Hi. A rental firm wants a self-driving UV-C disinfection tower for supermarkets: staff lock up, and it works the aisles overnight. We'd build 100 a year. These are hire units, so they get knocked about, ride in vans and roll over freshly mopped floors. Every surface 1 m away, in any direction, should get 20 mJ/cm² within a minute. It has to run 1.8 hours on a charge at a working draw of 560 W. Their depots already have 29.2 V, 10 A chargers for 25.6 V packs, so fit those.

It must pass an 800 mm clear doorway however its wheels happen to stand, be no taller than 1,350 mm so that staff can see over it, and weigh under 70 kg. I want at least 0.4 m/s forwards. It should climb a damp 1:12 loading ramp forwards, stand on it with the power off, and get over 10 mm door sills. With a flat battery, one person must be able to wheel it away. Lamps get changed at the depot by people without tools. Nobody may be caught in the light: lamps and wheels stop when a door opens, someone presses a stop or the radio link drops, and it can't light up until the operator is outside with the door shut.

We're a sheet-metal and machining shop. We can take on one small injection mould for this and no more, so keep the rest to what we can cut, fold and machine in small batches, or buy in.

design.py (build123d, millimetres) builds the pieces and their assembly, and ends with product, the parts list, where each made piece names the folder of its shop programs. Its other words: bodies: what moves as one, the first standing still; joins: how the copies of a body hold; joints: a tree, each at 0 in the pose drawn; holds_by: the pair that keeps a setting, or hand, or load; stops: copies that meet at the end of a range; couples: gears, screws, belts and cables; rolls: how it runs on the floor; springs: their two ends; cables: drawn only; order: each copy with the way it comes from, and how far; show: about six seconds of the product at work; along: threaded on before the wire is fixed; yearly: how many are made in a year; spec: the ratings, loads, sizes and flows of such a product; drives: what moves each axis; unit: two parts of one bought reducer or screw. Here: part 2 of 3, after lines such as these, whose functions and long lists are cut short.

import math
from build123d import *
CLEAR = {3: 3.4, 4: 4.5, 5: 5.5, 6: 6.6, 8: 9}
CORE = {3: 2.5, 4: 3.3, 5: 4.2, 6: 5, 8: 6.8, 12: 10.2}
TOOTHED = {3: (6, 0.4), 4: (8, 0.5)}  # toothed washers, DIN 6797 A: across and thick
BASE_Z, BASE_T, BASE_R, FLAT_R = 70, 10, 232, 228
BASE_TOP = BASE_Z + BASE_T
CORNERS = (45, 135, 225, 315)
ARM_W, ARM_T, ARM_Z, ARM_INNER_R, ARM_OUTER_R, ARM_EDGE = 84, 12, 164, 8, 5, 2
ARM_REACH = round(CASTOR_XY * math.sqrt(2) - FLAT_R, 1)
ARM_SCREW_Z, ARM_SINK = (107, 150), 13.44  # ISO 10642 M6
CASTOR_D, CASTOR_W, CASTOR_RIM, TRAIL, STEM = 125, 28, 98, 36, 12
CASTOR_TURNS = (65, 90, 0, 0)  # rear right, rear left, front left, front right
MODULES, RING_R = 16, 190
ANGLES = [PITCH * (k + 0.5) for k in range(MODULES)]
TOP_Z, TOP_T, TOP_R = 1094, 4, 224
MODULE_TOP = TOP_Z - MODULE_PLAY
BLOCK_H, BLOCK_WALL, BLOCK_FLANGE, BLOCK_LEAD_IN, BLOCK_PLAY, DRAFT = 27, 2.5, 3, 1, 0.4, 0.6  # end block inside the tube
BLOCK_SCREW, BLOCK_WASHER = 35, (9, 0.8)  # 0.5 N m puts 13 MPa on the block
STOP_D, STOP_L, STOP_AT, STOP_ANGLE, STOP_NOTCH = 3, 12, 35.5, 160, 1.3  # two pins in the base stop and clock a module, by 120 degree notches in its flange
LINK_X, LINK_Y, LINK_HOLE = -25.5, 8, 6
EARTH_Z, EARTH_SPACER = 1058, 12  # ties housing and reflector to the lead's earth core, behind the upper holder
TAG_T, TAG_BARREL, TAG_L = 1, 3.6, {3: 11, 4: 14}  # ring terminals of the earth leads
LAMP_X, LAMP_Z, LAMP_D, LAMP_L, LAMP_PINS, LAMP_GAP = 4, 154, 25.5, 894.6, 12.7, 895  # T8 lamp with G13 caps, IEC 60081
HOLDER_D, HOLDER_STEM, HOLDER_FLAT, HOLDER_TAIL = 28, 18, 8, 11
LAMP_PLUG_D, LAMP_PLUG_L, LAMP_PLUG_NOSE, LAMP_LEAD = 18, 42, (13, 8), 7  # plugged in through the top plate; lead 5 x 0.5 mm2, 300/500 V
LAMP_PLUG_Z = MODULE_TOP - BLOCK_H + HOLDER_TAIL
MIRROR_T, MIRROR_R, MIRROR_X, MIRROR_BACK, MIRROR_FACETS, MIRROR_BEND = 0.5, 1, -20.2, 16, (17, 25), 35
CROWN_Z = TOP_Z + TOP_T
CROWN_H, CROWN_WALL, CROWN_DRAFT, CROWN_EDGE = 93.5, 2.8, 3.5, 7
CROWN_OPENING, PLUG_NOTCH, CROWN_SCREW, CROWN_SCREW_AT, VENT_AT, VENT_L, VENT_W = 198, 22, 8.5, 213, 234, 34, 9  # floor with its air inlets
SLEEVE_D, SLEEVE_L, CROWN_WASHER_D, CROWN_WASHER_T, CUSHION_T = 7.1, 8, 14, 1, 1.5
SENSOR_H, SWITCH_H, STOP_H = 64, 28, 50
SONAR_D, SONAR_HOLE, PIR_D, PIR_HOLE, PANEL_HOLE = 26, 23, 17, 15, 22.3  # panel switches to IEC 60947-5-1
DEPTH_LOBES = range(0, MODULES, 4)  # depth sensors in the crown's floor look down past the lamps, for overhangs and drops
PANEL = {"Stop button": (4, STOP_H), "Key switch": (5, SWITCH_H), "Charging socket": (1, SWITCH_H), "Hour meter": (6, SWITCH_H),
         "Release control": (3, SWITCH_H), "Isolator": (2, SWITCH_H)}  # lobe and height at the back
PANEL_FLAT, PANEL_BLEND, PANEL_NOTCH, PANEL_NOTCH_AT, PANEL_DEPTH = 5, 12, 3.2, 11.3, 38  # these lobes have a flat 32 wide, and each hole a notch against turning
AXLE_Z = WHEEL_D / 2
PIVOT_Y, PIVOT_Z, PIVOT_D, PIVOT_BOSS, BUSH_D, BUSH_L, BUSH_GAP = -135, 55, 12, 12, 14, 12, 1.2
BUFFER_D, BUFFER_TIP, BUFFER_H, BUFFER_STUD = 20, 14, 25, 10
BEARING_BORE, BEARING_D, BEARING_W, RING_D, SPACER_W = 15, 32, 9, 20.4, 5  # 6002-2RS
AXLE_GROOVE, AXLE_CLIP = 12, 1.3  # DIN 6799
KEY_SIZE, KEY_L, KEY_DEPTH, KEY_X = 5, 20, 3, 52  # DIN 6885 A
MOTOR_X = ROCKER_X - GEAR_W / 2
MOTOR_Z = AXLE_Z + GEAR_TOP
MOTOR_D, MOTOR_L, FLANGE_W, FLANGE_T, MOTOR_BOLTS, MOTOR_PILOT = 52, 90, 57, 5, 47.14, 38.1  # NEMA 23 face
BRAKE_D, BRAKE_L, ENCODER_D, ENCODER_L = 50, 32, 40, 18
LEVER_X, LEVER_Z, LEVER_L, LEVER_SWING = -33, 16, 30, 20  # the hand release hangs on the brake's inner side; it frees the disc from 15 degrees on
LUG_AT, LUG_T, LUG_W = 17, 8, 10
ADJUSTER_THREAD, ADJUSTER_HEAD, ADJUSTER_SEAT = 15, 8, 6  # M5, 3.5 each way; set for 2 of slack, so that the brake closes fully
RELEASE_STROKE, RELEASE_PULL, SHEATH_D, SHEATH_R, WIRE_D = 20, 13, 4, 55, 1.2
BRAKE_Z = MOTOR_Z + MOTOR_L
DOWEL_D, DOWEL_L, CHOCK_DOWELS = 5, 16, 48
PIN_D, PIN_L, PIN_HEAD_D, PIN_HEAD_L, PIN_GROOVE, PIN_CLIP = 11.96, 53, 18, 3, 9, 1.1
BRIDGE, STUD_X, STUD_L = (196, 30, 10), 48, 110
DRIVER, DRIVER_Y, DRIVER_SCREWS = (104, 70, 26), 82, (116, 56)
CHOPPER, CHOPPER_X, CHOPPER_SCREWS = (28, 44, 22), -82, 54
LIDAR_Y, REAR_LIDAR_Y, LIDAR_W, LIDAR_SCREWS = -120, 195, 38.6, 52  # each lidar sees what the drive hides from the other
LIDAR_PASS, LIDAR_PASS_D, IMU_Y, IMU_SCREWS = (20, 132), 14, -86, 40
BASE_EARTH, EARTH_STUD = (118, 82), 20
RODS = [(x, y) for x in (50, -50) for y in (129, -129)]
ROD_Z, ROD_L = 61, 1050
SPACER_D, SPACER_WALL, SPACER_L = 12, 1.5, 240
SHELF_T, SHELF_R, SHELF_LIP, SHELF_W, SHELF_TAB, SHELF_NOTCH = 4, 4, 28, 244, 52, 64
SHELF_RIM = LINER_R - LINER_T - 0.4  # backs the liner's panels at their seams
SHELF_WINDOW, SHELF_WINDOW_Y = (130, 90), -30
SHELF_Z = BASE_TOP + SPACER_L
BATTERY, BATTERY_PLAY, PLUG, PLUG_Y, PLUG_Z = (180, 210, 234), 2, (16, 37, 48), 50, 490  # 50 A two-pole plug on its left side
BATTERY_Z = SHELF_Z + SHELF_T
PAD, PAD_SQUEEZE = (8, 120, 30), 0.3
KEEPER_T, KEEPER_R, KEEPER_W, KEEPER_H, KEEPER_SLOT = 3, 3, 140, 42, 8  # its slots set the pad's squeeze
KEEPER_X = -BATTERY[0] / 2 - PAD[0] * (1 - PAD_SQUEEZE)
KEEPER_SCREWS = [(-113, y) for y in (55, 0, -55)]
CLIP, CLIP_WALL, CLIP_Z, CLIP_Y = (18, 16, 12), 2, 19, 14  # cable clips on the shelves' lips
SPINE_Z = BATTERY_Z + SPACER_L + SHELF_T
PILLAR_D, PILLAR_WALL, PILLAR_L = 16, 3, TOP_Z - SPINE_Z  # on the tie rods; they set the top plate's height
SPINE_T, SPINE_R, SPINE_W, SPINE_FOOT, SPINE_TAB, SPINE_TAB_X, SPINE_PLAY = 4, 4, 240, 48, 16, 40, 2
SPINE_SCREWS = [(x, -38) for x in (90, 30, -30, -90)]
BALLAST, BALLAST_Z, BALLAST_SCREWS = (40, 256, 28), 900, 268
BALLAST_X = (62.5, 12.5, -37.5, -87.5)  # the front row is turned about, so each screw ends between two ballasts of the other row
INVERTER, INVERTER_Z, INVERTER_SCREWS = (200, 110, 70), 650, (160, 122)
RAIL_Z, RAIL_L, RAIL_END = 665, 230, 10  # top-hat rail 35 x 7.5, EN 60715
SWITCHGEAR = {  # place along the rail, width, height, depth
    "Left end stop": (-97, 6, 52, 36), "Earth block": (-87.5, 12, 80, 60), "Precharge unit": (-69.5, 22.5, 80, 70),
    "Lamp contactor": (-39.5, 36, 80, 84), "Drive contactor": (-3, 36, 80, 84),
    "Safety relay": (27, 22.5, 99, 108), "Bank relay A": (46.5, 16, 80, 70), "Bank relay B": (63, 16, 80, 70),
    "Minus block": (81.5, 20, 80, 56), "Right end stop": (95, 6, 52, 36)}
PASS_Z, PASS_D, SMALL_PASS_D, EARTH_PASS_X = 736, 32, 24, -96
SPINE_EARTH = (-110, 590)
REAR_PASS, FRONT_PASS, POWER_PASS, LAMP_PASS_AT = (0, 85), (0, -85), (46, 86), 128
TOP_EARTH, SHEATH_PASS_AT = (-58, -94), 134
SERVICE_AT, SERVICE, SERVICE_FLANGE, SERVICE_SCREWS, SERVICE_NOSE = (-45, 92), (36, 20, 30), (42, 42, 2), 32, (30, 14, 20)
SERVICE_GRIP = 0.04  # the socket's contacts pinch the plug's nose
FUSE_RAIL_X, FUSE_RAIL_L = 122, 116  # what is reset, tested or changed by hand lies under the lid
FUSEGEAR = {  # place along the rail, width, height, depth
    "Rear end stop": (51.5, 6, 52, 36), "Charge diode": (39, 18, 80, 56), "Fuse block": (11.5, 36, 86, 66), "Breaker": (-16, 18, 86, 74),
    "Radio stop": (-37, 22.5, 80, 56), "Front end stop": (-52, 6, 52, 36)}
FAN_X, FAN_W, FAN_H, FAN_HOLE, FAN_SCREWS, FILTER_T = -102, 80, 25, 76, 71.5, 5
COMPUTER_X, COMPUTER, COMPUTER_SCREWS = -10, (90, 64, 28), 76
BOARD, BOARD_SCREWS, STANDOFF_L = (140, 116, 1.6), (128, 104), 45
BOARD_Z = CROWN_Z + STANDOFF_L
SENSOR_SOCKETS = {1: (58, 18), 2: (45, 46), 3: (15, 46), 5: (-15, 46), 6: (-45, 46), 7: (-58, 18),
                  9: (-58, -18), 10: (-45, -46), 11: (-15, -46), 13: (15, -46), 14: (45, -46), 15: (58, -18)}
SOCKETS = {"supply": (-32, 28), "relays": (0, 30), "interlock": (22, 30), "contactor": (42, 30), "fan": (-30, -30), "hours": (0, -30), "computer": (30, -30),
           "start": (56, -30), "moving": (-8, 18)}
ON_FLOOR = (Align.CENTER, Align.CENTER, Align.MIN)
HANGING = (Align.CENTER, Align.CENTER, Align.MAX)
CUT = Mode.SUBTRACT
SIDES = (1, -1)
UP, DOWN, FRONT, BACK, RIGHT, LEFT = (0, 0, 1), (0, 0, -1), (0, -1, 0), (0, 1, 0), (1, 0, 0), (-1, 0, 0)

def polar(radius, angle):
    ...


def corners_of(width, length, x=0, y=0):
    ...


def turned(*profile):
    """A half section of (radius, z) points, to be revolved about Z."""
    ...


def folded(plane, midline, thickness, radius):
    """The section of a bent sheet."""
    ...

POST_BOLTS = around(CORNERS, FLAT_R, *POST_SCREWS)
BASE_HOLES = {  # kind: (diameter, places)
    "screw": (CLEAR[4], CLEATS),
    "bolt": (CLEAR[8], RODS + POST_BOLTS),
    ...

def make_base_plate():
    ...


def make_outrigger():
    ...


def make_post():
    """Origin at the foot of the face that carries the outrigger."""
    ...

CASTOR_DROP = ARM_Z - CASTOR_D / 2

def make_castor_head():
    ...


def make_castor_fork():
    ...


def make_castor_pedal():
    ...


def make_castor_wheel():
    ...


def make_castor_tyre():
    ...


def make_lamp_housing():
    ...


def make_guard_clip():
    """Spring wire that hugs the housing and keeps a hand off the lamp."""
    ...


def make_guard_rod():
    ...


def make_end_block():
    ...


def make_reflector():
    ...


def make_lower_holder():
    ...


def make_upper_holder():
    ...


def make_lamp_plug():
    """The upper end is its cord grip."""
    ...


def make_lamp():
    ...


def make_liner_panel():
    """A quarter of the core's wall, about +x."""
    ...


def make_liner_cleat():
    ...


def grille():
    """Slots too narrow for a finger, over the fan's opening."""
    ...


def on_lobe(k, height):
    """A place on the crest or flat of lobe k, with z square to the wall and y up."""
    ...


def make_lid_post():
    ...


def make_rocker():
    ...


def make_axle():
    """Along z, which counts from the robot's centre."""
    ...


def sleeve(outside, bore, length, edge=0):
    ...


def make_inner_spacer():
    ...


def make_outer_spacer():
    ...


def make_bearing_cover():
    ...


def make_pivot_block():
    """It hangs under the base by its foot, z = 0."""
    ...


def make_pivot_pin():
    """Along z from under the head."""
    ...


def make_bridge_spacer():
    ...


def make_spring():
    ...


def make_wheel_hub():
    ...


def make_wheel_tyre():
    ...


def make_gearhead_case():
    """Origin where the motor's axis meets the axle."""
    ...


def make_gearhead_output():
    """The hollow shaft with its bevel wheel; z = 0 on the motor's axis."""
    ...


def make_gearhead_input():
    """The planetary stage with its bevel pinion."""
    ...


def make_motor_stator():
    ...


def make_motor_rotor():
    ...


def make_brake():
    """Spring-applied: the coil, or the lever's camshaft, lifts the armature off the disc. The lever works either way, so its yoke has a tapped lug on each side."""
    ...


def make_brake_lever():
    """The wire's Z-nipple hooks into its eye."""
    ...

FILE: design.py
def make_cable_adjuster():
    """A hollow screw, from its tip at z = 0; the sheath's ferrule sits in its knurled head."""
    bore, seat, head, top = WIRE_D / 2 + 0.6, SHEATH_D / 2 + 0.1, ADJUSTER_HEAD / 2, ADJUSTER_THREAD + ADJUSTER_HEAD
    with BuildPart() as adjuster:
        revolve(turned((bore, 3), (bore + 0.6, 0), (5 / 2, 0), (5 / 2, ADJUSTER_THREAD), (head, ADJUSTER_THREAD), (head, top), (seat, top),
                       (seat, top - ADJUSTER_SEAT), (bore, top - ADJUSTER_SEAT)))
    return adjuster.part


def make_brake_disc():
    return sleeve(40, 8, 5)


def make_encoder():
    r = ENCODER_D / 2
    with BuildPart() as encoder:
        revolve(turned((4.5, 0), (r, 0), (r, ENCODER_L - 2), (r - 2, ENCODER_L), (0, ENCODER_L), (0, ENCODER_L - 3), (15, ENCODER_L - 3), (15, 4), (4.5, 4)))
    return encoder.part


def make_encoder_disc():
    return sleeve(26, 8, 1)


def make_bush():
    with BuildPart() as bush:
        revolve(turned((6, -1), (10, -1), (10, 0), (BUSH_D / 2 + 0.02, 0), (BUSH_D / 2 + 0.02, BUSH_L - 1.5), (BUSH_D / 2 - 0.3, BUSH_L - 1), (6, BUSH_L - 1)))
    return bush.part


def make_buffer():
    with BuildPart() as buffer:
        revolve(turned((0, -BUFFER_STUD), (3, -BUFFER_STUD), (3, 0), (BUFFER_D / 2, 0), (BUFFER_D / 2, 5), (BUFFER_TIP / 2, BUFFER_H), (0, BUFFER_H)))
    return buffer.part


def make_key():
    with BuildPart() as key:
        with BuildSketch(Plane.YZ):
            SlotOverall(KEY_L, KEY_SIZE, rotation=90)
        extrude(amount=KEY_SIZE)
    return key.part


# ---------------------------------------------------------------- rack


def make_spacer_tube():
    return sleeve(SPACER_D, SPACER_D - 2 * SPACER_WALL, SPACER_L)


def make_pillar():
    return sleeve(PILLAR_D, PILLAR_D - 2 * PILLAR_WALL, PILLAR_L)


LIPS = {0: BATTERY[0] / 2, 90: BATTERY[1] / 2 + BATTERY_PLAY, 270: BATTERY[1] / 2 + BATTERY_PLAY}  # way and inner face; the left side is open for the battery
LIP_ROOT = 3 * SHELF_T


def lip_line(face):
    """The middle of a lip's sheet, from its root in the shelf."""
    return [(face - LIP_ROOT, SHELF_T / 2), (face + SHELF_T / 2, SHELF_T / 2), (face + SHELF_T / 2, SHELF_LIP)]


def shelf_floor():
    relief = (SHELF_NOTCH - SHELF_TAB) / 2
    with BuildSketch() as floor:
        Circle(SHELF_RIM)
        Rectangle(SHELF_W, 2 * SHELF_RIM + 2, mode=Mode.INTERSECT)
        for way, face in LIPS.items():
            with PolarLocations(face - LIP_ROOT, 1, way):
                Rectangle(SHELF_RIM, SHELF_NOTCH, align=(Align.MIN, Align.CENTER), mode=CUT)
                with GridLocations(0, SHELF_TAB + relief, 1, 2):
                    Circle(relief / 2, mode=CUT)
        fillet(floor.vertices().filter_by(lambda v: max(abs(v.X), abs(v.Y)) > SHELF_W / 2 - 1), 5)
        with Locations((0, SHELF_WINDOW_Y)):
            RectangleRounded(*SHELF_WINDOW, 10, mode=CUT)
        with Locations(*RODS):
            Circle(8.5 / 2, mode=CUT)
    return floor.sketch


SHELF_TAPPED = KEEPER_SCREWS + [(x, -y) for x, y in SPINE_SCREWS]  # the upper shelf is the lower one, turned over about x


def make_battery_shelf():
    floor = shelf_floor()
    with BuildPart() as shelf:
        extrude(floor, SHELF_T, dir=UP)
        for way, face in LIPS.items():
            extrude(folded(Plane.XZ.rotated((0, 0, way)), lip_line(face), SHELF_T, SHELF_R), SHELF_TAB / 2, both=True)
        with Locations(*SHELF_TAPPED):
            Hole(4 / 2)
    return shelf.part


KEEPER_LINE = [(-SHELF_W / 2, KEEPER_T / 2), (KEEPER_X - KEEPER_T / 2, KEEPER_T / 2), (KEEPER_X - KEEPER_T / 2, KEEPER_H)]


def keeper_slots():
    with BuildSketch() as slots, Locations(*KEEPER_SCREWS):
        SlotOverall(KEEPER_SLOT, CLEAR[4])
    return slots.sketch


def make_battery_keeper():
    slots = keeper_slots()
    with BuildPart() as keeper:
        extrude(folded(Plane.XZ, KEEPER_LINE, KEEPER_T, KEEPER_R), KEEPER_W / 2, both=True)
        extrude(slots, KEEPER_T, mode=CUT)
    return keeper.part


def make_battery_pad():
    with BuildPart() as pad:
        with BuildSketch():
            RectangleRounded(PAD[1], PAD[2], 6)
        extrude(amount=PAD[0])
    return pad.part


SPINE_H = TOP_Z - SPINE_Z - SPINE_PLAY
SPINE_LINE = [(-SPINE_FOOT, SPINE_T / 2), (0, SPINE_T / 2), (0, SPINE_H)]
BALLAST_BOLTS = {side: [(side * x, BALLAST_Z + s * BALLAST_SCREWS / 2) for x in BALLAST_X for s in SIDES] for side in SIDES}
INVERTER_BOLTS = corners_of(*INVERTER_SCREWS, y=INVERTER_Z)
RAIL_BOLTS = [(s * (RAIL_L / 2 - RAIL_END), RAIL_Z) for s in SIDES]
SPINE_PASSES = {PASS_D: (0, PASS_Z), SMALL_PASS_D: (EARTH_PASS_X, PASS_Z)}
SPINE_TAPPED = BALLAST_BOLTS[1] + BALLAST_BOLTS[-1] + INVERTER_BOLTS + RAIL_BOLTS + [SPINE_EARTH]


def make_spine():
    with BuildPart() as spine:
        extrude(folded(Plane.YZ, SPINE_LINE, SPINE_T, SPINE_R), SPINE_W / 2, both=True)
        with Locations((0, 0, SPINE_H)), GridLocations(2 * SPINE_TAB_X, 0, 2, 1):
            Box(SPINE_TAB, SPINE_T, TOP_T + SPINE_PLAY, align=ON_FLOOR)
        with BuildSketch(Plane.XZ), Locations((0, -SPINE_Z)):
            with Locations(*SPINE_TAPPED):
                Circle(4 / 2)
            for diameter, at in SPINE_PASSES.items():
                with Locations(at):
                    Circle(diameter / 2)
        extrude(amount=SPINE_T, both=True, mode=CUT)
        with Locations(*SPINE_SCREWS):
            Hole(CLEAR[4] / 2)
    return spine.part


# ---------------------------------------------------------------- bought electrics: z = 0 on the face that carries them


def cased(size, plate, holes, hole, fins=0):
    """A unit in a case, on a plate with screw holes."""
    with BuildPart() as unit:
        with BuildSketch():
            RectangleRounded(*plate, 2)
            with Locations(*holes):
                Circle(hole / 2, mode=CUT)
        extrude(amount=2)
        with BuildSketch():
            RectangleRounded(size[0], size[1], 3)
        extrude(amount=size[2])
        if fins:
            with Locations((0, 0, size[2])), GridLocations(size[0] / (fins + 1), 0, fins, 1):
                Box(size[0] / (fins + 1) / 2, size[1], 4, align=HANGING, mode=CUT)
    return unit.part


def make_ballast():
    return cased(BALLAST, (BALLAST[0], BALLAST_SCREWS + 12), [(0, s * BALLAST_SCREWS / 2) for s in SIDES], CLEAR[4])


def make_inverter():
    return cased(INVERTER, (INVERTER[0], INVERTER_SCREWS[1] + 12), corners_of(*INVERTER_SCREWS), CLEAR[4], fins=15)


def make_motor_driver():
    return cased(DRIVER, (DRIVER_SCREWS[0] + 10, DRIVER[1]), corners_of(*DRIVER_SCREWS), CLEAR[4], fins=9)


def make_brake_chopper():
    return cased(CHOPPER, (CHOPPER[0], CHOPPER_SCREWS + 10), [(0, s * CHOPPER_SCREWS / 2) for s in SIDES], CLEAR[4], fins=3)


def make_computer():
    return cased(COMPUTER, (COMPUTER[0] / 2, COMPUTER_SCREWS + 10), [(0, s * COMPUTER_SCREWS / 2) for s in SIDES], CLEAR[4], fins=9)


def make_inertial_unit():
    return cased((30, 24, 12), (IMU_SCREWS + 8, 24), [(s * IMU_SCREWS / 2, 0) for s in SIDES], CLEAR[3])


def make_lidar():
    with BuildPart() as lidar:
        with BuildSketch(Plane.XY.offset(2)):
            RectangleRounded(LIDAR_W, LIDAR_W, 5)
        extrude(amount=-8)
        with BuildSketch():
            SlotCenterToCenter(LIDAR_SCREWS, 9)
            with GridLocations(LIDAR_SCREWS, 0, 2, 1):
                Circle(CLEAR[3] / 2, mode=CUT)
        extrude(amount=2)
        revolve(turned((0, -27), (16, -27), (17.5, -25), (17.5, -6), (0, -6)))
    return lidar.part


def make_battery():
    with BuildPart() as pack:
        Box(*BATTERY, align=ON_FLOOR)
        fillet(pack.edges(), 6)
        with Locations((-(BATTERY[0] + PLUG[0]) / 2, PLUG_Y, PLUG_Z - BATTERY_Z)):
            Box(*PLUG, align=HANGING)
    return pack.part


def service_nose(grip=0):
    """A bevelled corner keys the plug."""
    with BuildSketch() as nose:
        Rectangle(SERVICE_NOSE[0], SERVICE_NOSE[1] + grip)
        chamfer(nose.vertices().sort_by_distance(SERVICE_NOSE)[0], 4)
    return nose.sketch


def make_service_socket():
    """It hangs through the top plate, with both terminals below."""
    with BuildPart() as body:
        with BuildSketch():
            RectangleRounded(*SERVICE_FLANGE[:2], 6)
            with GridLocations(0, SERVICE_SCREWS, 1, 2):
                Circle(CLEAR[4] / 2, mode=CUT)
        extrude(amount=SERVICE_FLANGE[2])
        with BuildSketch():
            RectangleRounded(*SERVICE[:2], 3)
        extrude(amount=-SERVICE[2])
        extrude(Plane.XY.offset(SERVICE_FLANGE[2]) * service_nose(), -SERVICE_NOSE[2], mode=CUT)
    return body.part


def make_service_plug():
    """A link across the socket's two contacts, with a loop to pull it by."""
    with BuildPart() as plug:
        with BuildSketch():
            RectangleRounded(*SERVICE[:2], 3)
        extrude(amount=8)
        with BuildSketch(Plane.XZ), Locations((0, 20)):
            RectangleRounded(SERVICE_NOSE[0], 32, 8)
            RectangleRounded(SERVICE_NOSE[0] - 8, 22, 5, mode=CUT)
        extrude(amount=4, both=True)
        extrude(service_nose(SERVICE_GRIP), -SERVICE_NOSE[2])
        chamfer(plug.edges().group_by(Axis.Z)[0], 1)
    return plug.part


def make_cable_clip():
    """A loop on a self-adhesive foot; its y is up."""
    width, depth, height = CLIP
    with BuildPart() as clip:
        with BuildSketch(Plane.XZ), Locations((0, depth / 2 + CLIP_WALL)):
            RectangleRounded(width + 2 * CLIP_WALL, depth + 2 * CLIP_WALL, 1)
            RectangleRounded(width, depth, 2, mode=CUT)
        extrude(amount=height / 2, both=True)
    return clip.part


def make_rail(length):
    with BuildPart() as rail:
        with BuildSketch(Plane.YZ):
            Polygon((-13.5, 0), (13.5, 0), (13.5, 6.5), (17.5, 6.5), (17.5, 7.5), (12.5, 7.5), (12.5, 1), (-12.5, 1), (-12.5, 7.5), (-17.5, 7.5), (-17.5, 6.5), (-13.5, 6.5), align=None)
        extrude(amount=length / 2, both=True)
        with GridLocations(length - 2 * RAIL_END, 0, 2, 1):
            Hole(CLEAR[4] / 2)
    return rail.part


def make_switchgear(width, height, depth):
    """A module that clips over the rail's two lips."""
    with BuildPart() as module:
        with BuildSketch(Plane.YZ):
            h = height / 2
            Polygon((0, 7.5), (17.55, 7.5), (17.55, 6.45), (17, 6.45), (18, 4.5), (h, 4.5), (h, depth - 16), (22.5, depth - 16), (22.5, depth), (0, depth), align=None)
            mirror(about=Plane.YZ)
        extrude(amount=width / 2, both=True)
    return module.part


def make_fan():
    with BuildPart() as fan:
        with BuildSketch():
            RectangleRounded(FAN_W, FAN_W, 4)
            Circle(FAN_HOLE / 2, mode=CUT)
            with GridLocations(FAN_SCREWS, FAN_SCREWS, 2, 2):
                Circle(CLEAR[4] / 2, mode=CUT)
        extrude(amount=FAN_H)
        Cylinder(16, FAN_H - 4, align=ON_FLOOR)
        with Locations((0, 0, FAN_H / 2)), PolarLocations(25, 7):
            Box(23, 20, 1.2, rotation=(35, 0, 0))
        with PolarLocations(27, 4):
            Box(24, 3, 3, align=ON_FLOOR)
    return fan.part


def make_filter():
    slots = grille()
    with BuildPart() as cassette:
        with BuildSketch():
            RectangleRounded(FAN_W, FAN_W, 4)
            with GridLocations(FAN_SCREWS, FAN_SCREWS, 2, 2):
                Circle(CLEAR[4] / 2, mode=CUT)
            add(slots, mode=CUT)
        extrude(amount=FILTER_T)
    return cassette.part


def snap_sensor(hole, face):
    """A sensor that snaps into the crown's wall; face is the half section of what shows."""
    r = hole / 2 - 0.1
    with BuildPart() as sensor:
        revolve(turned((0, -20), (r - 1, -20), (r, -19), (r, 0), *face))
        for side in SIDES:
            with BuildSketch(Plane.YZ):
                Polygon((side * (r - 1), -CROWN_WALL - 0.1), (side * (r + 0.6), -CROWN_WALL - 0.1), (side * (r - 0.3), -10), (side * (r - 1), -10), align=None)
            extrude(amount=1.5, both=True)
    return sensor.part


def make_sonar():
    r = SONAR_D / 2
    return snap_sensor(SONAR_HOLE, [(r, 0), (r - 1, 1.2), (r - 4, 1.2), (r - 4.5, 0.4), (0, 0.4)])


def make_motion_detector():
    r = PIR_D / 2
    return snap_sensor(PIR_HOLE, [(r, 0), *[(x, 0.6 + y * 0.6) for x, y in (polar(r, a) for a in range(0, 90, 18))], (0, 0.6 + r * 0.6)])


def make_depth_sensor():
    r = PIR_D / 2
    return snap_sensor(PIR_HOLE, [(r, 0), (r - 0.5, 1), (r - 3, 1), (r - 3.5, 0.5), (0, 0.5)])


def panel_unit(face, back=((9, -PANEL_DEPTH), (9, -18), (11, -17))):
    """A unit for a 22.3 mm hole, with an M22 x 1 barrel and a lug for the hole's notch."""
    with BuildPart() as unit:
        revolve(turned((0, -PANEL_DEPTH), *back, (11, 0), *face))
        with Locations((0, PANEL_NOTCH_AT, -CROWN_WALL / 2)):
            Cylinder(PANEL_NOTCH / 2 - 0.1, CROWN_WALL - 0.6)
    return unit.part


def make_isolator():
    """It goes in from the inside; its nut passes over the handle."""
    body = panel_unit([(11, 8), (10, 9), (0, 9)], back=((16, -PANEL_DEPTH), (16, -CROWN_WALL), (11, -CROWN_WALL)))
    with BuildPart() as switch:
        add(body)
        Box(6, 19, 24, align=ON_FLOOR)
    return switch.part


def make_release_control():
    return panel_unit([(14, 0), (14, 3), (8, 5), (4.05, 5), (4.05, -PANEL_DEPTH + 2), (0, -PANEL_DEPTH + 2)])


def make_release_knob():
    with BuildPart() as knob:
        revolve(turned((0, 3 - PANEL_DEPTH), (4, 3 - PANEL_DEPTH), (4, 5), (7, 5), (7, 15), (14, 19), (14, 23), (12, 25), (0, 25)))
    return knob.part


def make_stop_button():
    return panel_unit([(15, 0), (15, 5), (10, 6), (10, 12), (20, 14), (20, 20), (16, 24), (0, 26)])


def make_key_switch():
    with BuildPart() as switch:
        add(panel_unit([(14, 0), (14, 3), (12, 5), (8, 5), (8, 8), (0, 8)]))
        with Locations((0, 0, 8)):
            Box(2, 9, 5, align=HANGING, mode=CUT)
    return switch.part


def make_charging_socket():
    return panel_unit([(14, 0), (14, 2), (11, 3), (11, 7), (9, 7), (9, -8), (0, -8)])


def make_hour_meter():
    return panel_unit([(14.5, 0), (14.5, 3), (13, 4), (12, 3), (0, 3)])


def make_panel_nut():
    return sleeve(28, 22, 5)


def grommet(hole, bore, sheet):
    r, lip = hole / 2, hole / 2 + 2.5
    with BuildPart() as ring:
        revolve(turned((bore / 2, -2), (lip - 1, -2), (lip, 0), (r, 0), (r, sheet), (lip, sheet), (lip - 1, sheet + 2), (bore / 2, sheet + 2)))
    return ring.part


# ---------------------------------------------------------------- standard parts


def socket_screw(d, length, head, key, height):
    with BuildPart() as screw:
        revolve(turned((0, -length), (0.4 * d, -length), (d / 2, 0.1 * d - length), *head))
        with BuildSketch(Plane.XY.offset(height)):
            RegularPolygon(key / 2, 6, major_radius=False)
        extrude(amount=-0.4 * d, mode=CUT)
    return screw.part


def cap_screw(d, length):
    r, key = {3: (2.75, 2.5), 4: (3.5, 3), 6: (5, 5)}[d]
    return socket_screw(d, length, [(d / 2, 0), (r, 0), (r, 0.9 * d), (0.9 * r, d), (0, d)], key, d)


def button_screw(d, length):
    r, key = {3: (2.85, 2), 4: (3.8, 2.5), 5: (4.75, 3), 6: (5.25, 4), 8: (7, 5)}[d]
    h = 0.55 * d
    return socket_screw(d, length, [(d / 2, 0), (r, 0), (r, 0.15 * h), (0.9 * r, 0.4 * h), (0.45 * r, h), (0, h)], key, h)


def countersunk_screw(d, length):
    return socket_screw(d, length, [(d / 2, -0.62 * d), (1.12 * d, 0), (0, 0)], d - 2, 0)


def set_screw(d, length):
    return socket_screw(d, length, [(d / 2, 0), (0, 0)], d / 2, 0)


def washer(bore, outside, thickness, teeth=0):
    with BuildPart() as ring:
        with BuildSketch():
            Circle(outside / 2)
            Circle(bore / 2, mode=CUT)
            if teeth:
                with PolarLocations(outside / 2, teeth):
                    Rectangle(outside / 5, outside / 8, mode=CUT)
        extrude(amount=thickness)
    return ring.part


def washer_screw(d, length, outside, thickness, teeth=0):
    """A button head with a captive washer; z = 0 under the washer."""
    plain, ring = button_screw(d, length), washer(CORE[d], outside, thickness, teeth)
    with BuildPart() as screw:
        add(ring)
        with Locations((0, 0, thickness)):
            add(plain)
    return screw.part


def earthing_screw(d, length):
    """Its washer's teeth cut through paint and oxide, and lock it."""
    return washer_screw(d, length, *TOOTHED[d], teeth=8)


def ring_tag(d):
    """A crimped ring terminal, with its barrel toward x."""
    with BuildPart() as tag:
        with BuildSketch():
            Circle(d)
            Rectangle(TAG_L[d], TAG_BARREL - 0.6, align=(Align.MIN, Align.CENTER))
            Circle(d / 2 + 0.15, mode=CUT)
        extrude(amount=TAG_T)
        with Locations(Plane.YZ.offset(TAG_L[d])), Locations((0, (TAG_T + TAG_BARREL) / 2)):
            Cylinder(TAG_BARREL / 2, 6, align=HANGING)
    return tag.part


def dowel(d, length):
    with BuildPart() as pin:
        Cylinder(d / 2, length, align=ON_FLOOR)
        chamfer(pin.edges().filter_by(GeomType.CIRCLE), d / 10)
    return pin.part


def nut(d, collar=0):
    """With a collar, it is a nylon-insert nut."""
    flats, height = {4: (7, 3.2), 5: (8, 2.5), 8: (13, 6.8)}[d]
    with BuildPart() as hexagon:
        with BuildSketch():
            RegularPolygon(flats / 2, 6, major_radius=False)
        extrude(amount=height)
        if collar:
            with Locations((0, 0, height)):
                Cone(0.47 * flats, 0.4 * flats, collar, align=ON_FLOOR)
        Hole(d / 2)
    return hexagon.part


def e_clip(groove, outside, thickness):
    with BuildPart() as clip:
        with BuildSketch():
            Circle(outside / 2)
            Circle(groove / 2, mode=CUT)
            Rectangle(outside, 0.85 * groove, align=(Align.MIN, Align.CENTER), mode=CUT)
        extrude(amount=thickness)
    return clip.part


def make_outer_ring():
    r, seal, w = BEARING_D / 2, RING_D / 2 + 0.05, BEARING_W
    with BuildPart() as ring:
        revolve(turned((seal, 0.3), (13.3, 0.3), (13.3, 0), (r, 0), (r, w), (13.3, w), (13.3, w - 0.3), (seal, w - 0.3)))
    return ring.part


def make_standoff():
    with BuildPart() as standoff:
        with BuildSketch():
            RegularPolygon(5.5 / 2, 6, major_radius=False)
        extrude(amount=STANDOFF_L)
        Cylinder(3 / 2, 6, align=HANGING)
        with Locations((0, 0, STANDOFF_L)):
            Hole(3 / 2, 8)
    return standoff.part


def make_earth_spacer():
    with BuildPart() as spacer:
        with BuildSketch():
            RegularPolygon(5.5 / 2, 6, major_radius=False, rotation=30)
            Circle(3 / 2, mode=CUT)
        extrude(amount=EARTH_SPACER)
    return spacer.part


def threaded_rod(length):
    with BuildPart() as rod:
        Cylinder(8 / 2, length, align=HANGING)
    return rod.part


# ---------------------------------------------------------------- places


def facing(x, y, z, way):
    """A place whose z points that way; on an upright face its y is up."""
    return Location(Plane((x, y, z), x_dir=(1, 0, 0) if way[2] else (-way[1], way[0], 0), z_dir=way))


def on_axle(side, x):
    """A place on the right (1) or left (-1) axle, x from the centre, with z outward and its x up."""
    return Location(Plane((side * x, 0, AXLE_Z), x_dir=UP, z_dir=(side, 0, 0)))


def on_motor(side, z):
    return Pos(side * MOTOR_X, 0, z) * Rot(0, 0, 90 - 90 * side)


def in_crown(k, height):
    return Pos(0, 0, CROWN_Z) * on_lobe(k, height)


MODULE_PLACES = [Rot(0, 0, a) * Pos(RING_R, 0, 0) for a in ANGLES]
CASTOR_PLACES = [Pos(*polar(FLAT_R + ARM_REACH, a), ARM_Z) * Rot(0, 0, turn) for a, turn in zip(CORNERS, CASTOR_TURNS)]
CASTOR_AXLE = Pos(0, TRAIL, -CASTOR_DROP) * Rot(0, 90, 0)
FLIP = Rot(180, 0, 0)
SHELF_PLACES = [Pos(0, 0, SHELF_Z), Pos(0, 0, SPINE_Z) * FLIP]
CLIP_PLACES = [facing(*Vector(face + SHELF_T, CLIP_Y * (way == 0)).rotate(Axis.Z, way).add((0, 0, z)), (*polar(1, way), 0))
               for z in (SHELF_Z + CLIP_Z, SPINE_Z - CLIP_Z) for way, face in LIPS.items()]
# An earth stud is screwed through its plate from behind, and carries a toothed washer, one lead's tag and a lock nut: its place on that side, and the plate's thickness.
EARTH_STUDS = {"spine": (facing(SPINE_EARTH[0], SPINE_T / 2, SPINE_EARTH[1], BACK) * Rot(0, 0, 180), SPINE_T),
               "base": (Pos(*BASE_EARTH, BASE_TOP) * Rot(0, 0, 180), BASE_T), "top": (Pos(*TOP_EARTH, CROWN_Z), TOP_T)}
STUD_TAGS = {name: place * Pos(0, 0, TOOTHED[4][1]) for name, (place, _) in EARTH_STUDS.items()}
MODULE_TAG = facing(MIRROR_X - MIRROR_T, 0, EARTH_Z, LEFT) * Rot(0, 0, -90)
LUGS = {side: facing(side * (MOTOR_X + LEVER_X), LUG_AT, BRAKE_Z + LEVER_Z - LEVER_L, BACK) for side in SIDES}

# ---------------------------------------------------------------- wiring


def cable(d, colour, *points, start_on="frame", radius=None):
    """A cable along straight runs, with round bends at the corners. Its first run may lie on a moving body."""
    points = [Vector(p) for p in points]
    ways = [(b - a).normalized() for a, b in zip(points, points[1:])]
    through = [(points[0], ways[0])]
    for corner, before, after in zip(points[1:], ways, ways[1:]):
        reach = (radius or BEND * d) * math.tan(math.radians(before.get_angle(after) / 2))
        through += [(corner - before * reach, before), (corner + after * reach, after)]
    through.append((points[-1], ways[-1]))
    return {"d": d, "finish": colour + " plastic",
            "through": [[start_on if k < 3 else "frame", [round(v, 2) for v in at], [round(v, 3) for v in way]] for k, (at, way) in enumerate(through)]}


def point(place, x=0, y=0, z=0):
    return (place * Pos(x, y, z)).position


def from_outside(k):
    return tuple(in_crown(k, 0).z_axis.direction)


def terminal(name, end, y, dx=0, lead=24):
    """The top (1) or bottom (-1) terminal of a module on the spine, and the corner of its cable."""
    x, _, height, _ = SWITCHGEAR[name]
    return [(x + dx, y, RAIL_Z + end * height / 2), (x + dx, y, RAIL_Z + end * (height / 2 + lead))]


def crown_terminal(name, end, z, dy=0, lead=24):
    """The outer (1) or inner (-1) terminal of a module under the lid, and the corner of its cable."""
    y, _, height, _ = FUSEGEAR[name]
    return [(FUSE_RAIL_X + end * (height / 2 + out), y + dy, CROWN_Z + z) for out in (0, lead)]


def socket(at, lead=30, dx=0):
    """A socket on the sensor board, and the corner of its cable."""
    return [(at[0] + dx, at[1], BOARD_Z + BOARD[2] + up) for up in (0, lead)]


def from_panel(name, dx, dy=0):
    """Out of a panel unit's back, beside the lamp lead."""
    return [point(in_crown(*PANEL[name]), dx, dy, -PANEL_DEPTH - out) for out in (0, 32)]


def down(run, grommet, angle, out=10, to=BALLAST_Z - 80):
    """Leads a run in the crown level to its lane in a grommet, and down the core."""
    x, y, _ = Vector(grommet) + Vector(polar(out, angle))
    return [*run, (x, y, Vector(run[-1]).Z), (x, y, to)]


def past_battery(run, x, to, out=0):
    """Leads a run in the core on through the clips in the shelves' front or rear notches."""
    y = math.copysign(NOTCH_Y + out, run[-1][1])
    return [*run, (x, y, run[-1][2] - 60), (x, y, to)]


def from_tag(place, d):
    """Out of a ring terminal's barrel."""
    return [point(place, TAG_L[d] + out, 0, (TAG_T + TAG_BARREL) / 2) for out in (0, 10)]


def from_service(side, to):
    """Down from the service socket's left (-1) or right (1) terminal."""
    return [(SERVICE_AT[0] + side * SERVICE[0] / 4, SERVICE_AT[1], z) for z in (CROWN_Z - SERVICE[2], to)]


def from_computer(side, x, z=20):
    return [(x, side * (COMPUTER[1] / 2 + out), CROWN_Z + z) for out in (0, 16)]

def ballast_of(k):
    """Where the lead of module k enters its ballast. A ballast feeds two neighbours of one bank."""
    side = 1 if k < MODULES / 2 else -1
    return side * (BALLAST_X[k % 8 // 4 * 2 + k % 2] + (-12 if 1 < k % 8 < 6 else 12)), side * 18


def lamp_leads(k):
    """Two cores behind the mirror, the earth tail, and the five-core lead from the plug through the nearest grommet to the ballast."""
    place, low, high, ballast_top = MODULE_PLACES[k], BASE_TOP + BLOCK_H - 9, MODULE_TOP - BLOCK_H + 9, BALLAST_Z + BALLAST[1] / 2
    tail, level = LAMP_X - HOLDER_FLAT, ballast_top + 26 + 8 * (k % 2)
    links = [[(tail, y - LINK_Y + 2, low), (LINK_X, y, low), (LINK_X, y, high), (tail, y - LINK_Y + 2, high)] for y in (LINK_Y - 1.1, LINK_Y + 1.1)]
    earth = [*from_tag(MODULE_TAG, 3), (LINK_X, -18, EARTH_Z - 21), (LINK_X, -LINK_Y, EARTH_Z + 3), (LINK_X, -LINK_Y, high), (tail, -2, high)]
    lead = down([point(place, LAMP_X, 0, LAMP_PLUG_Z + LAMP_PLUG_L + up) for up in (0, 28)], polar(LAMP_PASS_AT, CORNERS[k // 4]), CORNERS[k // 4] + 90 * (k % 4 - 1.5), 7, level)
    return [*[cable(2.1, "white", *[point(place, *p) for p in link]) for link in links], cable(2.1, "green", *[point(place, *p) for p in earth]),
            cable(LAMP_LEAD, "white", *lead, (*ballast_of(k), level), (*ballast_of(k), ballast_top))]


def ballast_feed(side, n):
    """From a bank relay to the foot of a ballast; the front row's go through the spine's grommet."""
    x, relay, foot = side * (BALLAST_X[n] - 12), "Bank relay " + "AB"[n % 2], BALLAST_Z - BALLAST[1] / 2
    if side > 0:
        y = 26 - 6.5 * (n % 2)
        return cable(6, "grey", *terminal(relay, 1, y, 4 if n < 2 else -4, 20), (x, y, foot - 20), (x, y, foot))
    lane, z = (x, PASS_Z + 7) if n == 1 else (math.copysign(7, x), PASS_Z) if n < 3 else (0, PASS_Z - 7)
    start = terminal(relay, 1, 50, 4 if n < 2 else -4, z - RAIL_Z - 40)
    return cable(6, "grey", *start, (lane, 30, z), *[(lane, -26, z)] * (n != 1), (x, -26, z), (x, -26, foot))


def earth_to_front(n, y):
    """From the earth block through lane n of the spine's small grommet."""
    dx, dz = 3 - 6 * (n // 3), 5 - 5 * (n % 3)
    return [*terminal("Earth block", 1, 30 + dz, dx, 8), *[(EARTH_PASS_X + dx, out, PASS_Z + dz) for out in (30 + dz, y)]]


def ballast_earth(side, n):
    """From the earth block to a ballast's earth terminal, where the fifth cores of its two lamp leads begin."""
    x, y, foot = side * (BALLAST_X[n] + 12), side * (8.5 + 2.5 * n), BALLAST_Z - BALLAST[1] / 2
    start = terminal("Earth block", 1, y, 3, 48) if side > 0 else earth_to_front(n, y - 6 - n)
    return cable(2.5, "green", *start, (x, y, foot - 10), (x, y, foot))


def from_battery(dy, z):
    """From the battery's plug, up past the upper shelf's edge."""
    x, y = -(BATTERY[0] + PLUG[0]) / 2, PLUG_Y + dy
    return [(x, y, PLUG_Z), (x, y, PLUG_Z + 14), (-RISER, y, PLUG_Z + 50), (-RISER, y, z)]


def drive_leads(side, body):
    """Motor with Hall sensors, the brake's minus, and encoder: each rises in a loop, and drops to the driver."""
    leads = ((6, MOTOR_D, MOTOR_L - 14, 0), (3, BRAKE_D, MOTOR_L + 20, 10), (4, ENCODER_D, MOTOR_L + BRAKE_L + 8, 19))
    return [cable(d, "black", (side * MOTOR_X, across / 2, MOTOR_Z + z), (side * MOTOR_X, 62 - step, MOTOR_Z + z), (side * (MOTOR_X - step), 62 - step, LOOP_Z),
                  (side * (MOTOR_X - step), DRIVER_Y + 28, LOOP_Z), (side * (MOTOR_X - step), DRIVER_Y + 28, DRIVER_TOP), start_on=body) for d, across, z, step in leads]


def brake_feed(side, body):
    """The brake's plus comes from the safety relay, not from the driver."""
    x, y, z = side * SHEATH_X, NOTCH_Y - 4, BRAKE_Z + 20
    return cable(3, "red", (side * (MOTOR_X - 15), 20, z), (side * 14, 70, z), (x, y, SHELF_Z - 12), (x, y, SPINE_Z + 10),
                 *terminal("Safety relay", -1, 64, 3.5 + 3.5 * side, 36)[::-1], start_on=body)


def release_cable(side, name):
    """The lined Bowden sheath from a brake's adjuster to the control in the crown, and the wire in it from the lever to the knob.
    Its lower bow, R86, hangs free: the rocker lifts its end by as much as it draws it forward, so the bow rolls and stays over R60."""
    x, y, lug, top = side * SHEATH_X, NOTCH_Y + 2, LUGS[side], ADJUSTER_THREAD + ADJUSTER_HEAD
    mouth = point(lug, z=top)
    end, corner = [point(in_crown(*PANEL["Release control"]), -side * 6, 0, -PANEL_DEPTH - out) for out in (0, 85)]
    sheath = cable(SHEATH_D, "black", (x, y, mouth.Z + y - mouth.Y), (x, y, PASS_Z + 40), (corner.X, corner.Y, TOP_Z - 60), corner, end, radius=SHEATH_R)
    sheath["through"][:0] = [[f"{name} rocker", list(at), list(BACK)] for at in (point(lug, z=top - ADJUSTER_SEAT), mouth)]
    wire = [[f"{name} brake lever", list(point(lug, z=3 - LUG_AT)), list(BACK)], *sheath["through"][:-1], ["release knob", *sheath["through"][-1][1:]]]
    return [sheath, {"d": WIRE_D, "finish": "stainless steel", "through": wire}]


def depth_lead(k):
    """From a depth sensor, between the lamp plugs, to the computer."""
    side, at = 1 if k < MODULES / 2 else -1, polar(VENT_AT, ANGLES[k])
    way = [(200, 66), (22, 62), (22, COMPUTER[1] / 2)] if k % 8 == 0 else [(-15, 205), (-28, 70), (-28, COMPUTER[1] / 2)]
    return cable(3, "black", (*at, CROWN_Z + 20), (*at, CROWN_Z + 36), *[(side * x, side * y, CROWN_Z + (10 if n else 22)) for n, (x, y) in enumerate(way)])


BEND = 3.3  # bend radius, in cable diameters
DRIVER_TOP, LOOP_Z, NOTCH_Y, SHEATH_X = BASE_TOP + DRIVER[2], 304, 124, 6.5
INVERTER_TOP, INVERTER_END, RISER, DROP_X = INVERTER_Z + INVERTER[1] / 2, INVERTER[0] / 2, 134, 100

# Rails:
#   25.6 V, 50 A   battery (own protection, fuse and thermistor) > plug > service plug under the lid > isolator on the crown > fuse block;
#                  return by the minus block; 10 mm2
#   25.6 V, 25 A   fuse block, 40 A > lamp contactor > inverter; the precharge unit fills the inverter through 10 ohm, and only then closes the contactor
#   25.6 V, 22 A   fuse block, 25 A > drive contactor > motor driver (2 x 11 A peak); 6 mm2. The brake chopper lies across the driver, behind the contactor,
#                  and holds it to 31 V, which the motors reach when pushed at 1.9 m/s
#   230 V, 2 A     inverter > breaker > bank relay B, whose opening contacts feed A, so that only one bank can burn; 2 x 0.75 mm2
#                  > four twin ballasts each > lamp plug > upper holder > lower holder; 0.5 mm2
#   25.6 V, 1.4 A  fuse block, 3 A > key switch > sensor board > computer, fan, hour meter, safety relay, radio stop and the relays' coils; return by the minus block
#   25.6 V, 0.6 A  key switch > safety relay > both brakes; return by the driver's low-side outputs, which can only close a brake while that relay is out
#   5 V, 0.2 A     converter on the sensor board > eight sonars, four motion detectors
#   29.2 V, 10 A   charging socket > charge diode, which keeps the socket dead > fuse block, 15 A; return by the minus block
#   earth          one lead to each spring clamp of the earth block: inverter; studs of spine, base plate and top plate (> cleats > liner);
#                  each ballast's earth terminal > fifth core of each lamp lead > tag on the earth spacer > housing and reflector
# Each motor's phases and Hall sensors, and its encoder, have a lead to the motor driver, which the computer commands by CAN.
# Both lidars, the four depth sensors and the inertial unit hang on the computer.
# Stop: each of the safety relay's two channels runs through the stop button and the radio stop, which opens at the door station's stop button, at a door
#   switch of the closed area, or when the link is lost. The release control's switch lies in the first channel, the charging socket's in the second.
#   The relay's first contact feeds the coils of both contactors and both bank relays, its second the brakes' coils, its third the driver's torque enable:
#   the brakes close whatever the driver does, the motors lose their supply, and the lamps are cut twice.
# Start: the operator turns the key on, leaves, shuts the door, and presses RESET and then START at the radio stop's door station, which hangs outside.
#   The receiver's RESET contact pulls the safety relay in as it opens again, through the mirror contacts of both contactors; its START contact sets the
#   lamps' latch on the board. The key's RESET lies beside the receiver's, for mapping runs: it frees the drive, but can't light the lamps.
# People: the door switches guard the area at all times. Within it:
#   1  The detectors' contacts, closed only while powered and quiet, lie in series with the coil of a relay on the board, which feeds the latch and so the
#      lamp contactor. Once dropped, by them or by the safety relay, the latch stays out until the next START, whatever the controller does.
#   2  Detectors that ride along take chillers and lights for people. So a muting relay bridges them, only while the driver reports motion and the
#      controller agrees, and for 3 s of settling (8 at most, by its capacitors). Meanwhile the lidars and sonars watch for what moves against the map.
#      The driver reports from the moment it lifts the brakes, 0.5 s before the wheels start; the relay pulls in within 0.35 s.
#   3  On any of these signals the controller drops the bank relays and the latch; so does its watchdog, 0.3 s after it hangs.
#   Before each start it must see the loop open and close as the operator leaves, which also proves the muting relay open, and the mirror contacts closed.
# A lead with several cores is drawn as one cable; but for the lamps' and the earth's, plugs and ring terminals are left off
CABLES = [
    cable(6, "red", *from_battery(-8, PASS_Z + 40), *from_service(-1, BALLAST_Z - 40)[::-1]),
    cable(6, "red", *down(from_panel("Isolator", 10), POWER_PASS, 70, 9, TOP_Z - 70), (0, 110, TOP_Z - 70), *from_service(1, TOP_Z - 70)[::-1]),
    cable(6, "red", *from_panel("Isolator", -10), (140, 95, CROWN_Z + 32), (186, 52, CROWN_Z + 72), (186, 12, CROWN_Z + 72), *crown_terminal("Fuse block", 1, 28, lead=21)[::-1]),
    cable(6, "black", *from_battery(8, SPINE_Z + 14), *terminal("Minus block", -1, 34, lead=43)[::-1]),
    cable(6, "red", *down(crown_terminal("Fuse block", -1, 32, -8, 30), POWER_PASS, 290, 9), *terminal("Lamp contactor", 1, 58, 4)[::-1]),
    cable(5, "red", *down(crown_terminal("Fuse block", -1, 24, 8), POWER_PASS, 335, 9), *terminal("Drive contactor", 1, 60)[::-1]),
    cable(3, "red", *terminal("Lamp contactor", 1, 44, -4, 14), *terminal("Precharge unit", 1, 44, lead=14)[::-1]),
    cable(3, "red", *terminal("Precharge unit", -1, 34, lead=14), *terminal("Lamp contactor", -1, 34, lead=14)[::-1]),
    cable(6, "red", *terminal("Lamp contactor", -1, 24), (-RISER, 24, INVERTER_Z - 48), (-RISER, -30, INVERTER_Z - 44), (-INVERTER_END, -30, INVERTER_Z - 44)),
    cable(6, "black", *terminal("Minus block", 1, 20, 3), (RISER, 20, INVERTER_TOP + 24), (RISER, -46, INVERTER_TOP + 24), (87.5, -46, INVERTER_TOP + 24), (87.5, -46, INVERTER_TOP)),
    cable(5, "red", *terminal("Drive contactor", -1, 18, lead=30), (DROP_X, 18, SPINE_Z + 27), (DROP_X, 18, 240), (DROP_X, 90, 190), (48, 90, 150), (48, 90, DRIVER_TOP)),
    cable(5, "black", *terminal("Minus block", -1, 11, 6, 14), (DROP_X, 11, SPINE_Z + 14), (DROP_X, 11, 228), (DROP_X, 78, 182), (48, 78, 142), (48, 78, DRIVER_TOP)),
    *[cable(3, colour, (CHOPPER_X, y, BASE_TOP + CHOPPER[2]), (CHOPPER_X, y, DRIVER_TOP + 16), (-48, y, DRIVER_TOP + 16), (-48, y, DRIVER_TOP)) for colour, y in (("red", 90), ("black", 78))],
    cable(6, "grey", *down([*crown_terminal("Breaker", 1, 26, lead=21), (186, -16, CROWN_Z + 70), (150, -76, CROWN_Z + 58)], FRONT_PASS, 0, 8),
          (RISER, -56, PASS_Z + 24), (RISER, -56, INVERTER_Z), (INVERTER_END, -56, INVERTER_Z)),
    cable(6, "grey", *down(crown_terminal("Breaker", -1, 24, lead=38), POWER_PASS, 240, 9), (104, 62, PASS_Z + 24), (104, 62, RAIL_Z - 64), *terminal("Bank relay B", -1, 48)[::-1]),
    cable(6, "grey", *terminal("Bank relay B", -1, 11, 3, 21), *terminal("Bank relay A", -1, 50, lead=21)[::-1]),
    *[ballast_feed(side, n) for side in SIDES for n in range(len(BALLAST_X))],
    *[lead for k in range(MODULES) for lead in lamp_leads(k)],
    *drive_leads(1, "right rocker"), *drive_leads(-1, "left rocker"), *release_cable(1, "right"), *release_cable(-1, "left"),
    # earth
    cable(2.5, "green", *earth_to_front(5, -40), (EARTH_PASS_X - 3, -40, INVERTER_TOP)),
    cable(2.5, "green", *from_tag(STUD_TAGS["spine"], 4), *terminal("Earth block", -1, 9, 3, 10)[::-1]),
    cable(2.5, "green", *down([*from_tag(STUD_TAGS["top"], 4), (-24, -92, CROWN_Z + 14)], FRONT_PASS, 200), *earth_to_front(4, -50)[::-1]),
    cable(2.5, "green", *from_tag(STUD_TAGS["base"], 4), (94, 76, 130), (DROP_X + 7, CLIP_Y, 200), (DROP_X + 7, CLIP_Y, SPINE_Z), (DROP_X + 7, 5, SPINE_Z + 28),
          *terminal("Earth block", -1, 13, 3, 29)[::-1]),
    *[ballast_earth(side, n) for side in SIDES for n in range(len(BALLAST_X))],
    # charging
    cable(4, "red", *from_panel("Charging socket", -6), (178, 62, CROWN_Z + 30), *crown_terminal("Charge diode", 1, 30, lead=15)[::-1]),
    cable(4, "red", *crown_terminal("Charge diode", -1, 14, lead=17), *crown_terminal("Fuse block", -1, 14, -4, 14)[::-1]),
    cable(4, "black", *down([*from_panel("Charging socket", 6), (100, 66, CROWN_Z + 38)], POWER_PASS, 20, 9), *terminal("Minus block", 1, 36, 4)[::-1]),
    # control supply
    cable(4, "black", *from_panel("Key switch", 6, -3), (-72, 106, CROWN_Z + 30), (-72, 68, CROWN_Z + 30), (-40, 46, CROWN_Z + 38), (50, 44, CROWN_Z + 38), *crown_terminal("Fuse block", -1, 38, 14, 12)[::-1]),
    cable(4, "black", *from_panel("Key switch", 6, 3), (-72, 108, CROWN_Z + 36), (-70, 66, BOARD_Z + 24), *socket(SOCKETS["supply"], dx=-2)[::-1]),
    cable(3, "black", *down(socket(SOCKETS["supply"], 24, 2), REAR_PASS, 210), *terminal("Minus block", 1, 36, -4)[::-1]),
    # stop circuit
    cable(4, "yellow", *down(from_panel("Stop button", -6), REAR_PASS, 90, 2), *terminal("Safety relay", 1, 88)[::-1]),
    cable(3, "yellow", *down([*from_panel("Key switch", -6), (-64, 116, CROWN_Z + 30), (-22, 114, CROWN_Z + 24)], REAR_PASS, 150), *terminal("Safety relay", 1, 88, -7)[::-1]),
    cable(3, "yellow", *down([*from_panel("Release control", -6.5, 4), (32, 124, CROWN_Z + 38)], REAR_PASS, 40), *terminal("Safety relay", 1, 88, 7)[::-1]),
    cable(3, "yellow", *down([*from_panel("Charging socket", 6, -4), (100, 66, CROWN_Z + 32)], POWER_PASS, 0, 0), *terminal("Safety relay", 1, 80, 7)[::-1]),
    cable(5, "yellow", *down([*crown_terminal("Radio stop", -1, 34, lead=48), (34, 50, CROWN_Z + 32)], POWER_PASS, 180, 9), *terminal("Safety relay", 1, 80)[::-1]),
    cable(3, "yellow", *down([*crown_terminal("Radio stop", -1, 34, -7, 60), (24, 96, CROWN_Z + 30)], REAR_PASS, 75, to=PASS_Z + 40), *terminal("Safety relay", 1, 80, -7)[::-1]),  # RESET
    cable(3, "yellow", *crown_terminal("Radio stop", 1, 30, lead=12), (174, -37, BOARD_Z + 8), (150, -38, BOARD_Z + 18), *socket(SOCKETS["start"], 18)[::-1]),  # START
    cable(3, "red", *down([*from_panel("Key switch", -6, 4), (-64, 116, CROWN_Z + 34), (-22, 114, CROWN_Z + 28)], REAR_PASS, 115), *terminal("Safety relay", 1, 64, -7)[::-1]),
    brake_feed(1, "right rocker"), brake_feed(-1, "left rocker"),
    cable(3, "yellow", *terminal("Safety relay", -1, 72, 7, 20), (DROP_X + 7, 66, SPINE_Z + 22), (DROP_X + 7, 20, SPINE_Z + 14), (DROP_X + 7, 20, 210), (DROP_X, 66, 160),
          (48, 66, 130), (48, 66, DRIVER_TOP)),  # torque enable
    cable(3, "blue", *past_battery(down(socket(SOCKETS["moving"], 30), REAR_PASS, 180, to=PASS_Z + 4), 0, 170, -8), (0, DRIVER_Y + 16, 130), (0, DRIVER_Y + 16, DRIVER_TOP)),  # wheels turning
    cable(4, "blue", *down(socket(SOCKETS["interlock"], 24), REAR_PASS, 330), *terminal("Safety relay", 1, 72)[::-1]),
    cable(4, "blue", *terminal("Safety relay", -1, 80, lead=14), *terminal("Drive contactor", -1, 56, 10, 24)[::-1]),
    cable(3, "blue", *terminal("Safety relay", -1, 88, lead=14), *terminal("Lamp contactor", -1, 60, 12, 24)[::-1]),
    cable(4, "blue", *down(socket(SOCKETS["contactor"], 24), REAR_PASS, 0), *terminal("Precharge unit", 1, 52)[::-1]),
    cable(4, "blue", *terminal("Precharge unit", -1, 50, lead=14), *terminal("Lamp contactor", -1, 50, lead=14)[::-1]),
    *[cable(4, "blue", *down(socket(SOCKETS["relays"], 24, dx), REAR_PASS, angle, 4), *terminal("Bank relay " + bank, 1, 38, lead=62)[::-1]) for dx, angle, bank in ((-3, 225, "A"), (3, 315, "B"))],
    # sensors and small loads
    cable(3, "black", *from_panel("Hour meter", 6), (-110, 40, BOARD_Z + 24), *socket(SOCKETS["hours"], 22)[::-1]),
    cable(3, "black", *socket(SOCKETS["fan"], 22), (FAN_X + 20, -66, BOARD_Z + 24), (FAN_X + 20, -66, CROWN_Z + 20), (FAN_X + 20, -FAN_W / 2, CROWN_Z + 20)),
    cable(4, "black", *socket(SOCKETS["computer"], 22), (20, -70, BOARD_Z + 24), (20, -70, CROWN_Z + 20), from_computer(-1, 20)[0]),
    cable(4, "violet", *past_battery(down(from_computer(1, -4), REAR_PASS, 250, to=PASS_Z + 24), 0, 170, -3), (-5, DRIVER_Y + 28, 130), (-5, DRIVER_Y + 28, DRIVER_TOP)),
    cable(3, "black", *past_battery(down(from_computer(-1, 3), FRONT_PASS, 70), 5, BASE_TOP + 2)),
    cable(3, "black", *past_battery(down(from_computer(1, 3), REAR_PASS, 285, to=PASS_Z + 44), 0, 170, 2), (*LIDAR_PASS, 120), (*LIDAR_PASS, BASE_Z - 6), (12, REAR_LIDAR_Y - LIDAR_W / 2, BASE_Z - 5)),
    cable(3, "black", *past_battery(down(from_computer(-1, -4), FRONT_PASS, 110), -5, 150), (0, IMU_Y, 150), (0, IMU_Y, BASE_TOP + 12)),
    *[depth_lead(k) for k in DEPTH_LOBES],
    *[cable(3, "black", *[point(in_crown(k, SENSOR_H), z=z) for z in (-20, -50)], *socket(at, 34)[::-1]) for k, at in SENSOR_SOCKETS.items()],
]

if __name__ == "__main__":
    outrigger, post, housing, reflector, block = make_outrigger(), make_post(), make_lamp_housing(), make_reflector(), make_end_block()
    head, fork, pedal, castor_wheel, castor_tyre = make_castor_head(), make_castor_fork(), make_castor_pedal(), make_castor_wheel(), make_castor_tyre()
    lower_holder, upper_holder, lamp = make_lower_holder(), make_upper_holder(), make_lamp()
    rocker, axle, cover, chock, spring, buffer, bush, key = make_rocker(), make_axle(), make_bearing_cover(), make_pivot_block(), make_spring(), make_buffer(), make_bush(), make_key()
    inner_spacer, outer_spacer, inner_ring, outer_ring = make_inner_spacer(), make_outer_spacer(), sleeve(RING_D, BEARING_BORE, BEARING_W), make_outer_ring()
    gear_case, gear_input, gear_output, stator, rotor = make_gearhead_case(), make_gearhead_input(), make_gearhead_output(), make_motor_stator(), make_motor_rotor()
    brake, brake_disc, encoder, encoder_disc, hub, wheel_tyre = make_brake(), make_brake_disc(), make_encoder(), make_encoder_disc(), make_wheel_hub(), make_wheel_tyre()
    spacer, shelf, rod, lid_post, standoff, ballast = make_spacer_tube(), make_battery_shelf(), threaded_rod(ROD_L), make_lid_post(), make_standoff(), make_ballast()
    sonar, detector, depth_sensor, lidar, panel_nut = make_sonar(), make_motion_detector(), make_depth_sensor(), make_lidar(), make_panel_nut()
    lever, pillar, cleat, lamp_plug, guard, guard_rod = make_brake_lever(), make_pillar(), make_liner_cleat(), make_lamp_plug(), make_guard_clip(), make_guard_rod()
    panel, clip, earth_spacer, harness_grommet = make_liner_panel(), make_cable_clip(), make_earth_spacer(), grommet(PASS_D, 27, TOP_T)
    block_screw, arm_screw, post_screw, gear_screw, motor_screw = washer_screw(4, BLOCK_SCREW, *BLOCK_WASHER), countersunk_screw(6, 25), button_screw(8, 25), button_screw(5, 40), cap_screw(4, 12)
    m3x8, m4x6, m4x8, m4x35 = button_screw(3, 8), button_screw(4, 6), button_screw(4, 8), cap_screw(4, 35)
    toothed3x6, toothed4x8, earth_screw, earth_washer = earthing_screw(3, 6), earthing_screw(4, 8), earthing_screw(4, EARTH_STUD), washer(4.3, *TOOTHED[4], teeth=8)
    earth_tag, module_tag, earth_nut, small_grommet = ring_tag(4), ring_tag(3), nut(4, collar=1.8), grommet(SMALL_PASS_D, 19, TOP_T)
    stud, bridge_spacer, bridge_washer, bridge_nut, adjuster = threaded_rod(STUD_L), make_bridge_spacer(), washer(8.4, 16, 1.6), nut(8, collar=2.4), make_cable_adjuster()
    crown_sleeve, crown_washer, cushion = sleeve(SLEEVE_D, 4, SLEEVE_L), washer(4.3, CROWN_WASHER_D, CROWN_WASHER_T), washer(SLEEVE_D + 0.4, CROWN_WASHER_D, CUSHION_T)
    m4x12, m4x16, m5x12, m5x16 = button_screw(4, 12), button_screw(4, 16), button_screw(5, 12), button_screw(5, 16)
    chock_screw, grub, nut5, nut8 = cap_screw(6, 30), set_screw(5, 6), nut(5), nut(8)
    pin, stop_pin, chock_dowel, lid_washer = make_pivot_pin(), dowel(STOP_D, STOP_L), dowel(DOWEL_D, DOWEL_L), sleeve(10, 5.3, 1)
    axle_clip, pin_clip = e_clip(AXLE_GROOVE, 23, AXLE_CLIP), e_clip(PIN_GROOVE, 18.5, PIN_CLIP)
    face = SPINE_T / 2
    on_rail = {name: facing(x, face, RAIL_Z, BACK) * make_switchgear(*size) for name, (x, *size) in SWITCHGEAR.items()}
    on_rail |= {name: Pos(FUSE_RAIL_X, y, CROWN_Z) * Rot(0, 0, 90) * make_switchgear(*size) for name, (y, *size) in FUSEGEAR.items()}

    assembly = Compound(children=[
        Pos(0, 0, BASE_Z) * make_base_plate(),  # Base plate-1
        *[Pos(x, y, BASE_Z) * stop_pin for x, y in BASE_HOLES["stop pin"][1]],  # Stop pin
        *[Rot(0, 0, a) * Pos(FLAT_R, 0, BASE_TOP) * post for a in CORNERS],  # Post
        *[Pos(x, y, BASE_Z) * FLIP * post_screw for x, y in POST_BOLTS],  # Post screw
        *[Rot(0, 0, a) * Pos(FLAT_R, 0, 0) * outrigger for a in CORNERS],  # Outrigger
        *[Rot(0, 0, a) * facing(FLAT_R + ARM_T, 0, z, (1, 0, 0)) * arm_screw for a in CORNERS for z in ARM_SCREW_Z],  # Outrigger screw
        *[Pos(place.position) * head for place in CASTOR_PLACES],  # Castor head
        *[place * fork for place in CASTOR_PLACES],  # Castor fork
        *[place * pedal for place in CASTOR_PLACES[:2]],  # Castor pedal
        *[place * CASTOR_AXLE * castor_wheel for place in CASTOR_PLACES],  # Castor wheel
        *[place * CASTOR_AXLE * castor_tyre for place in CASTOR_PLACES],  # Castor tyre
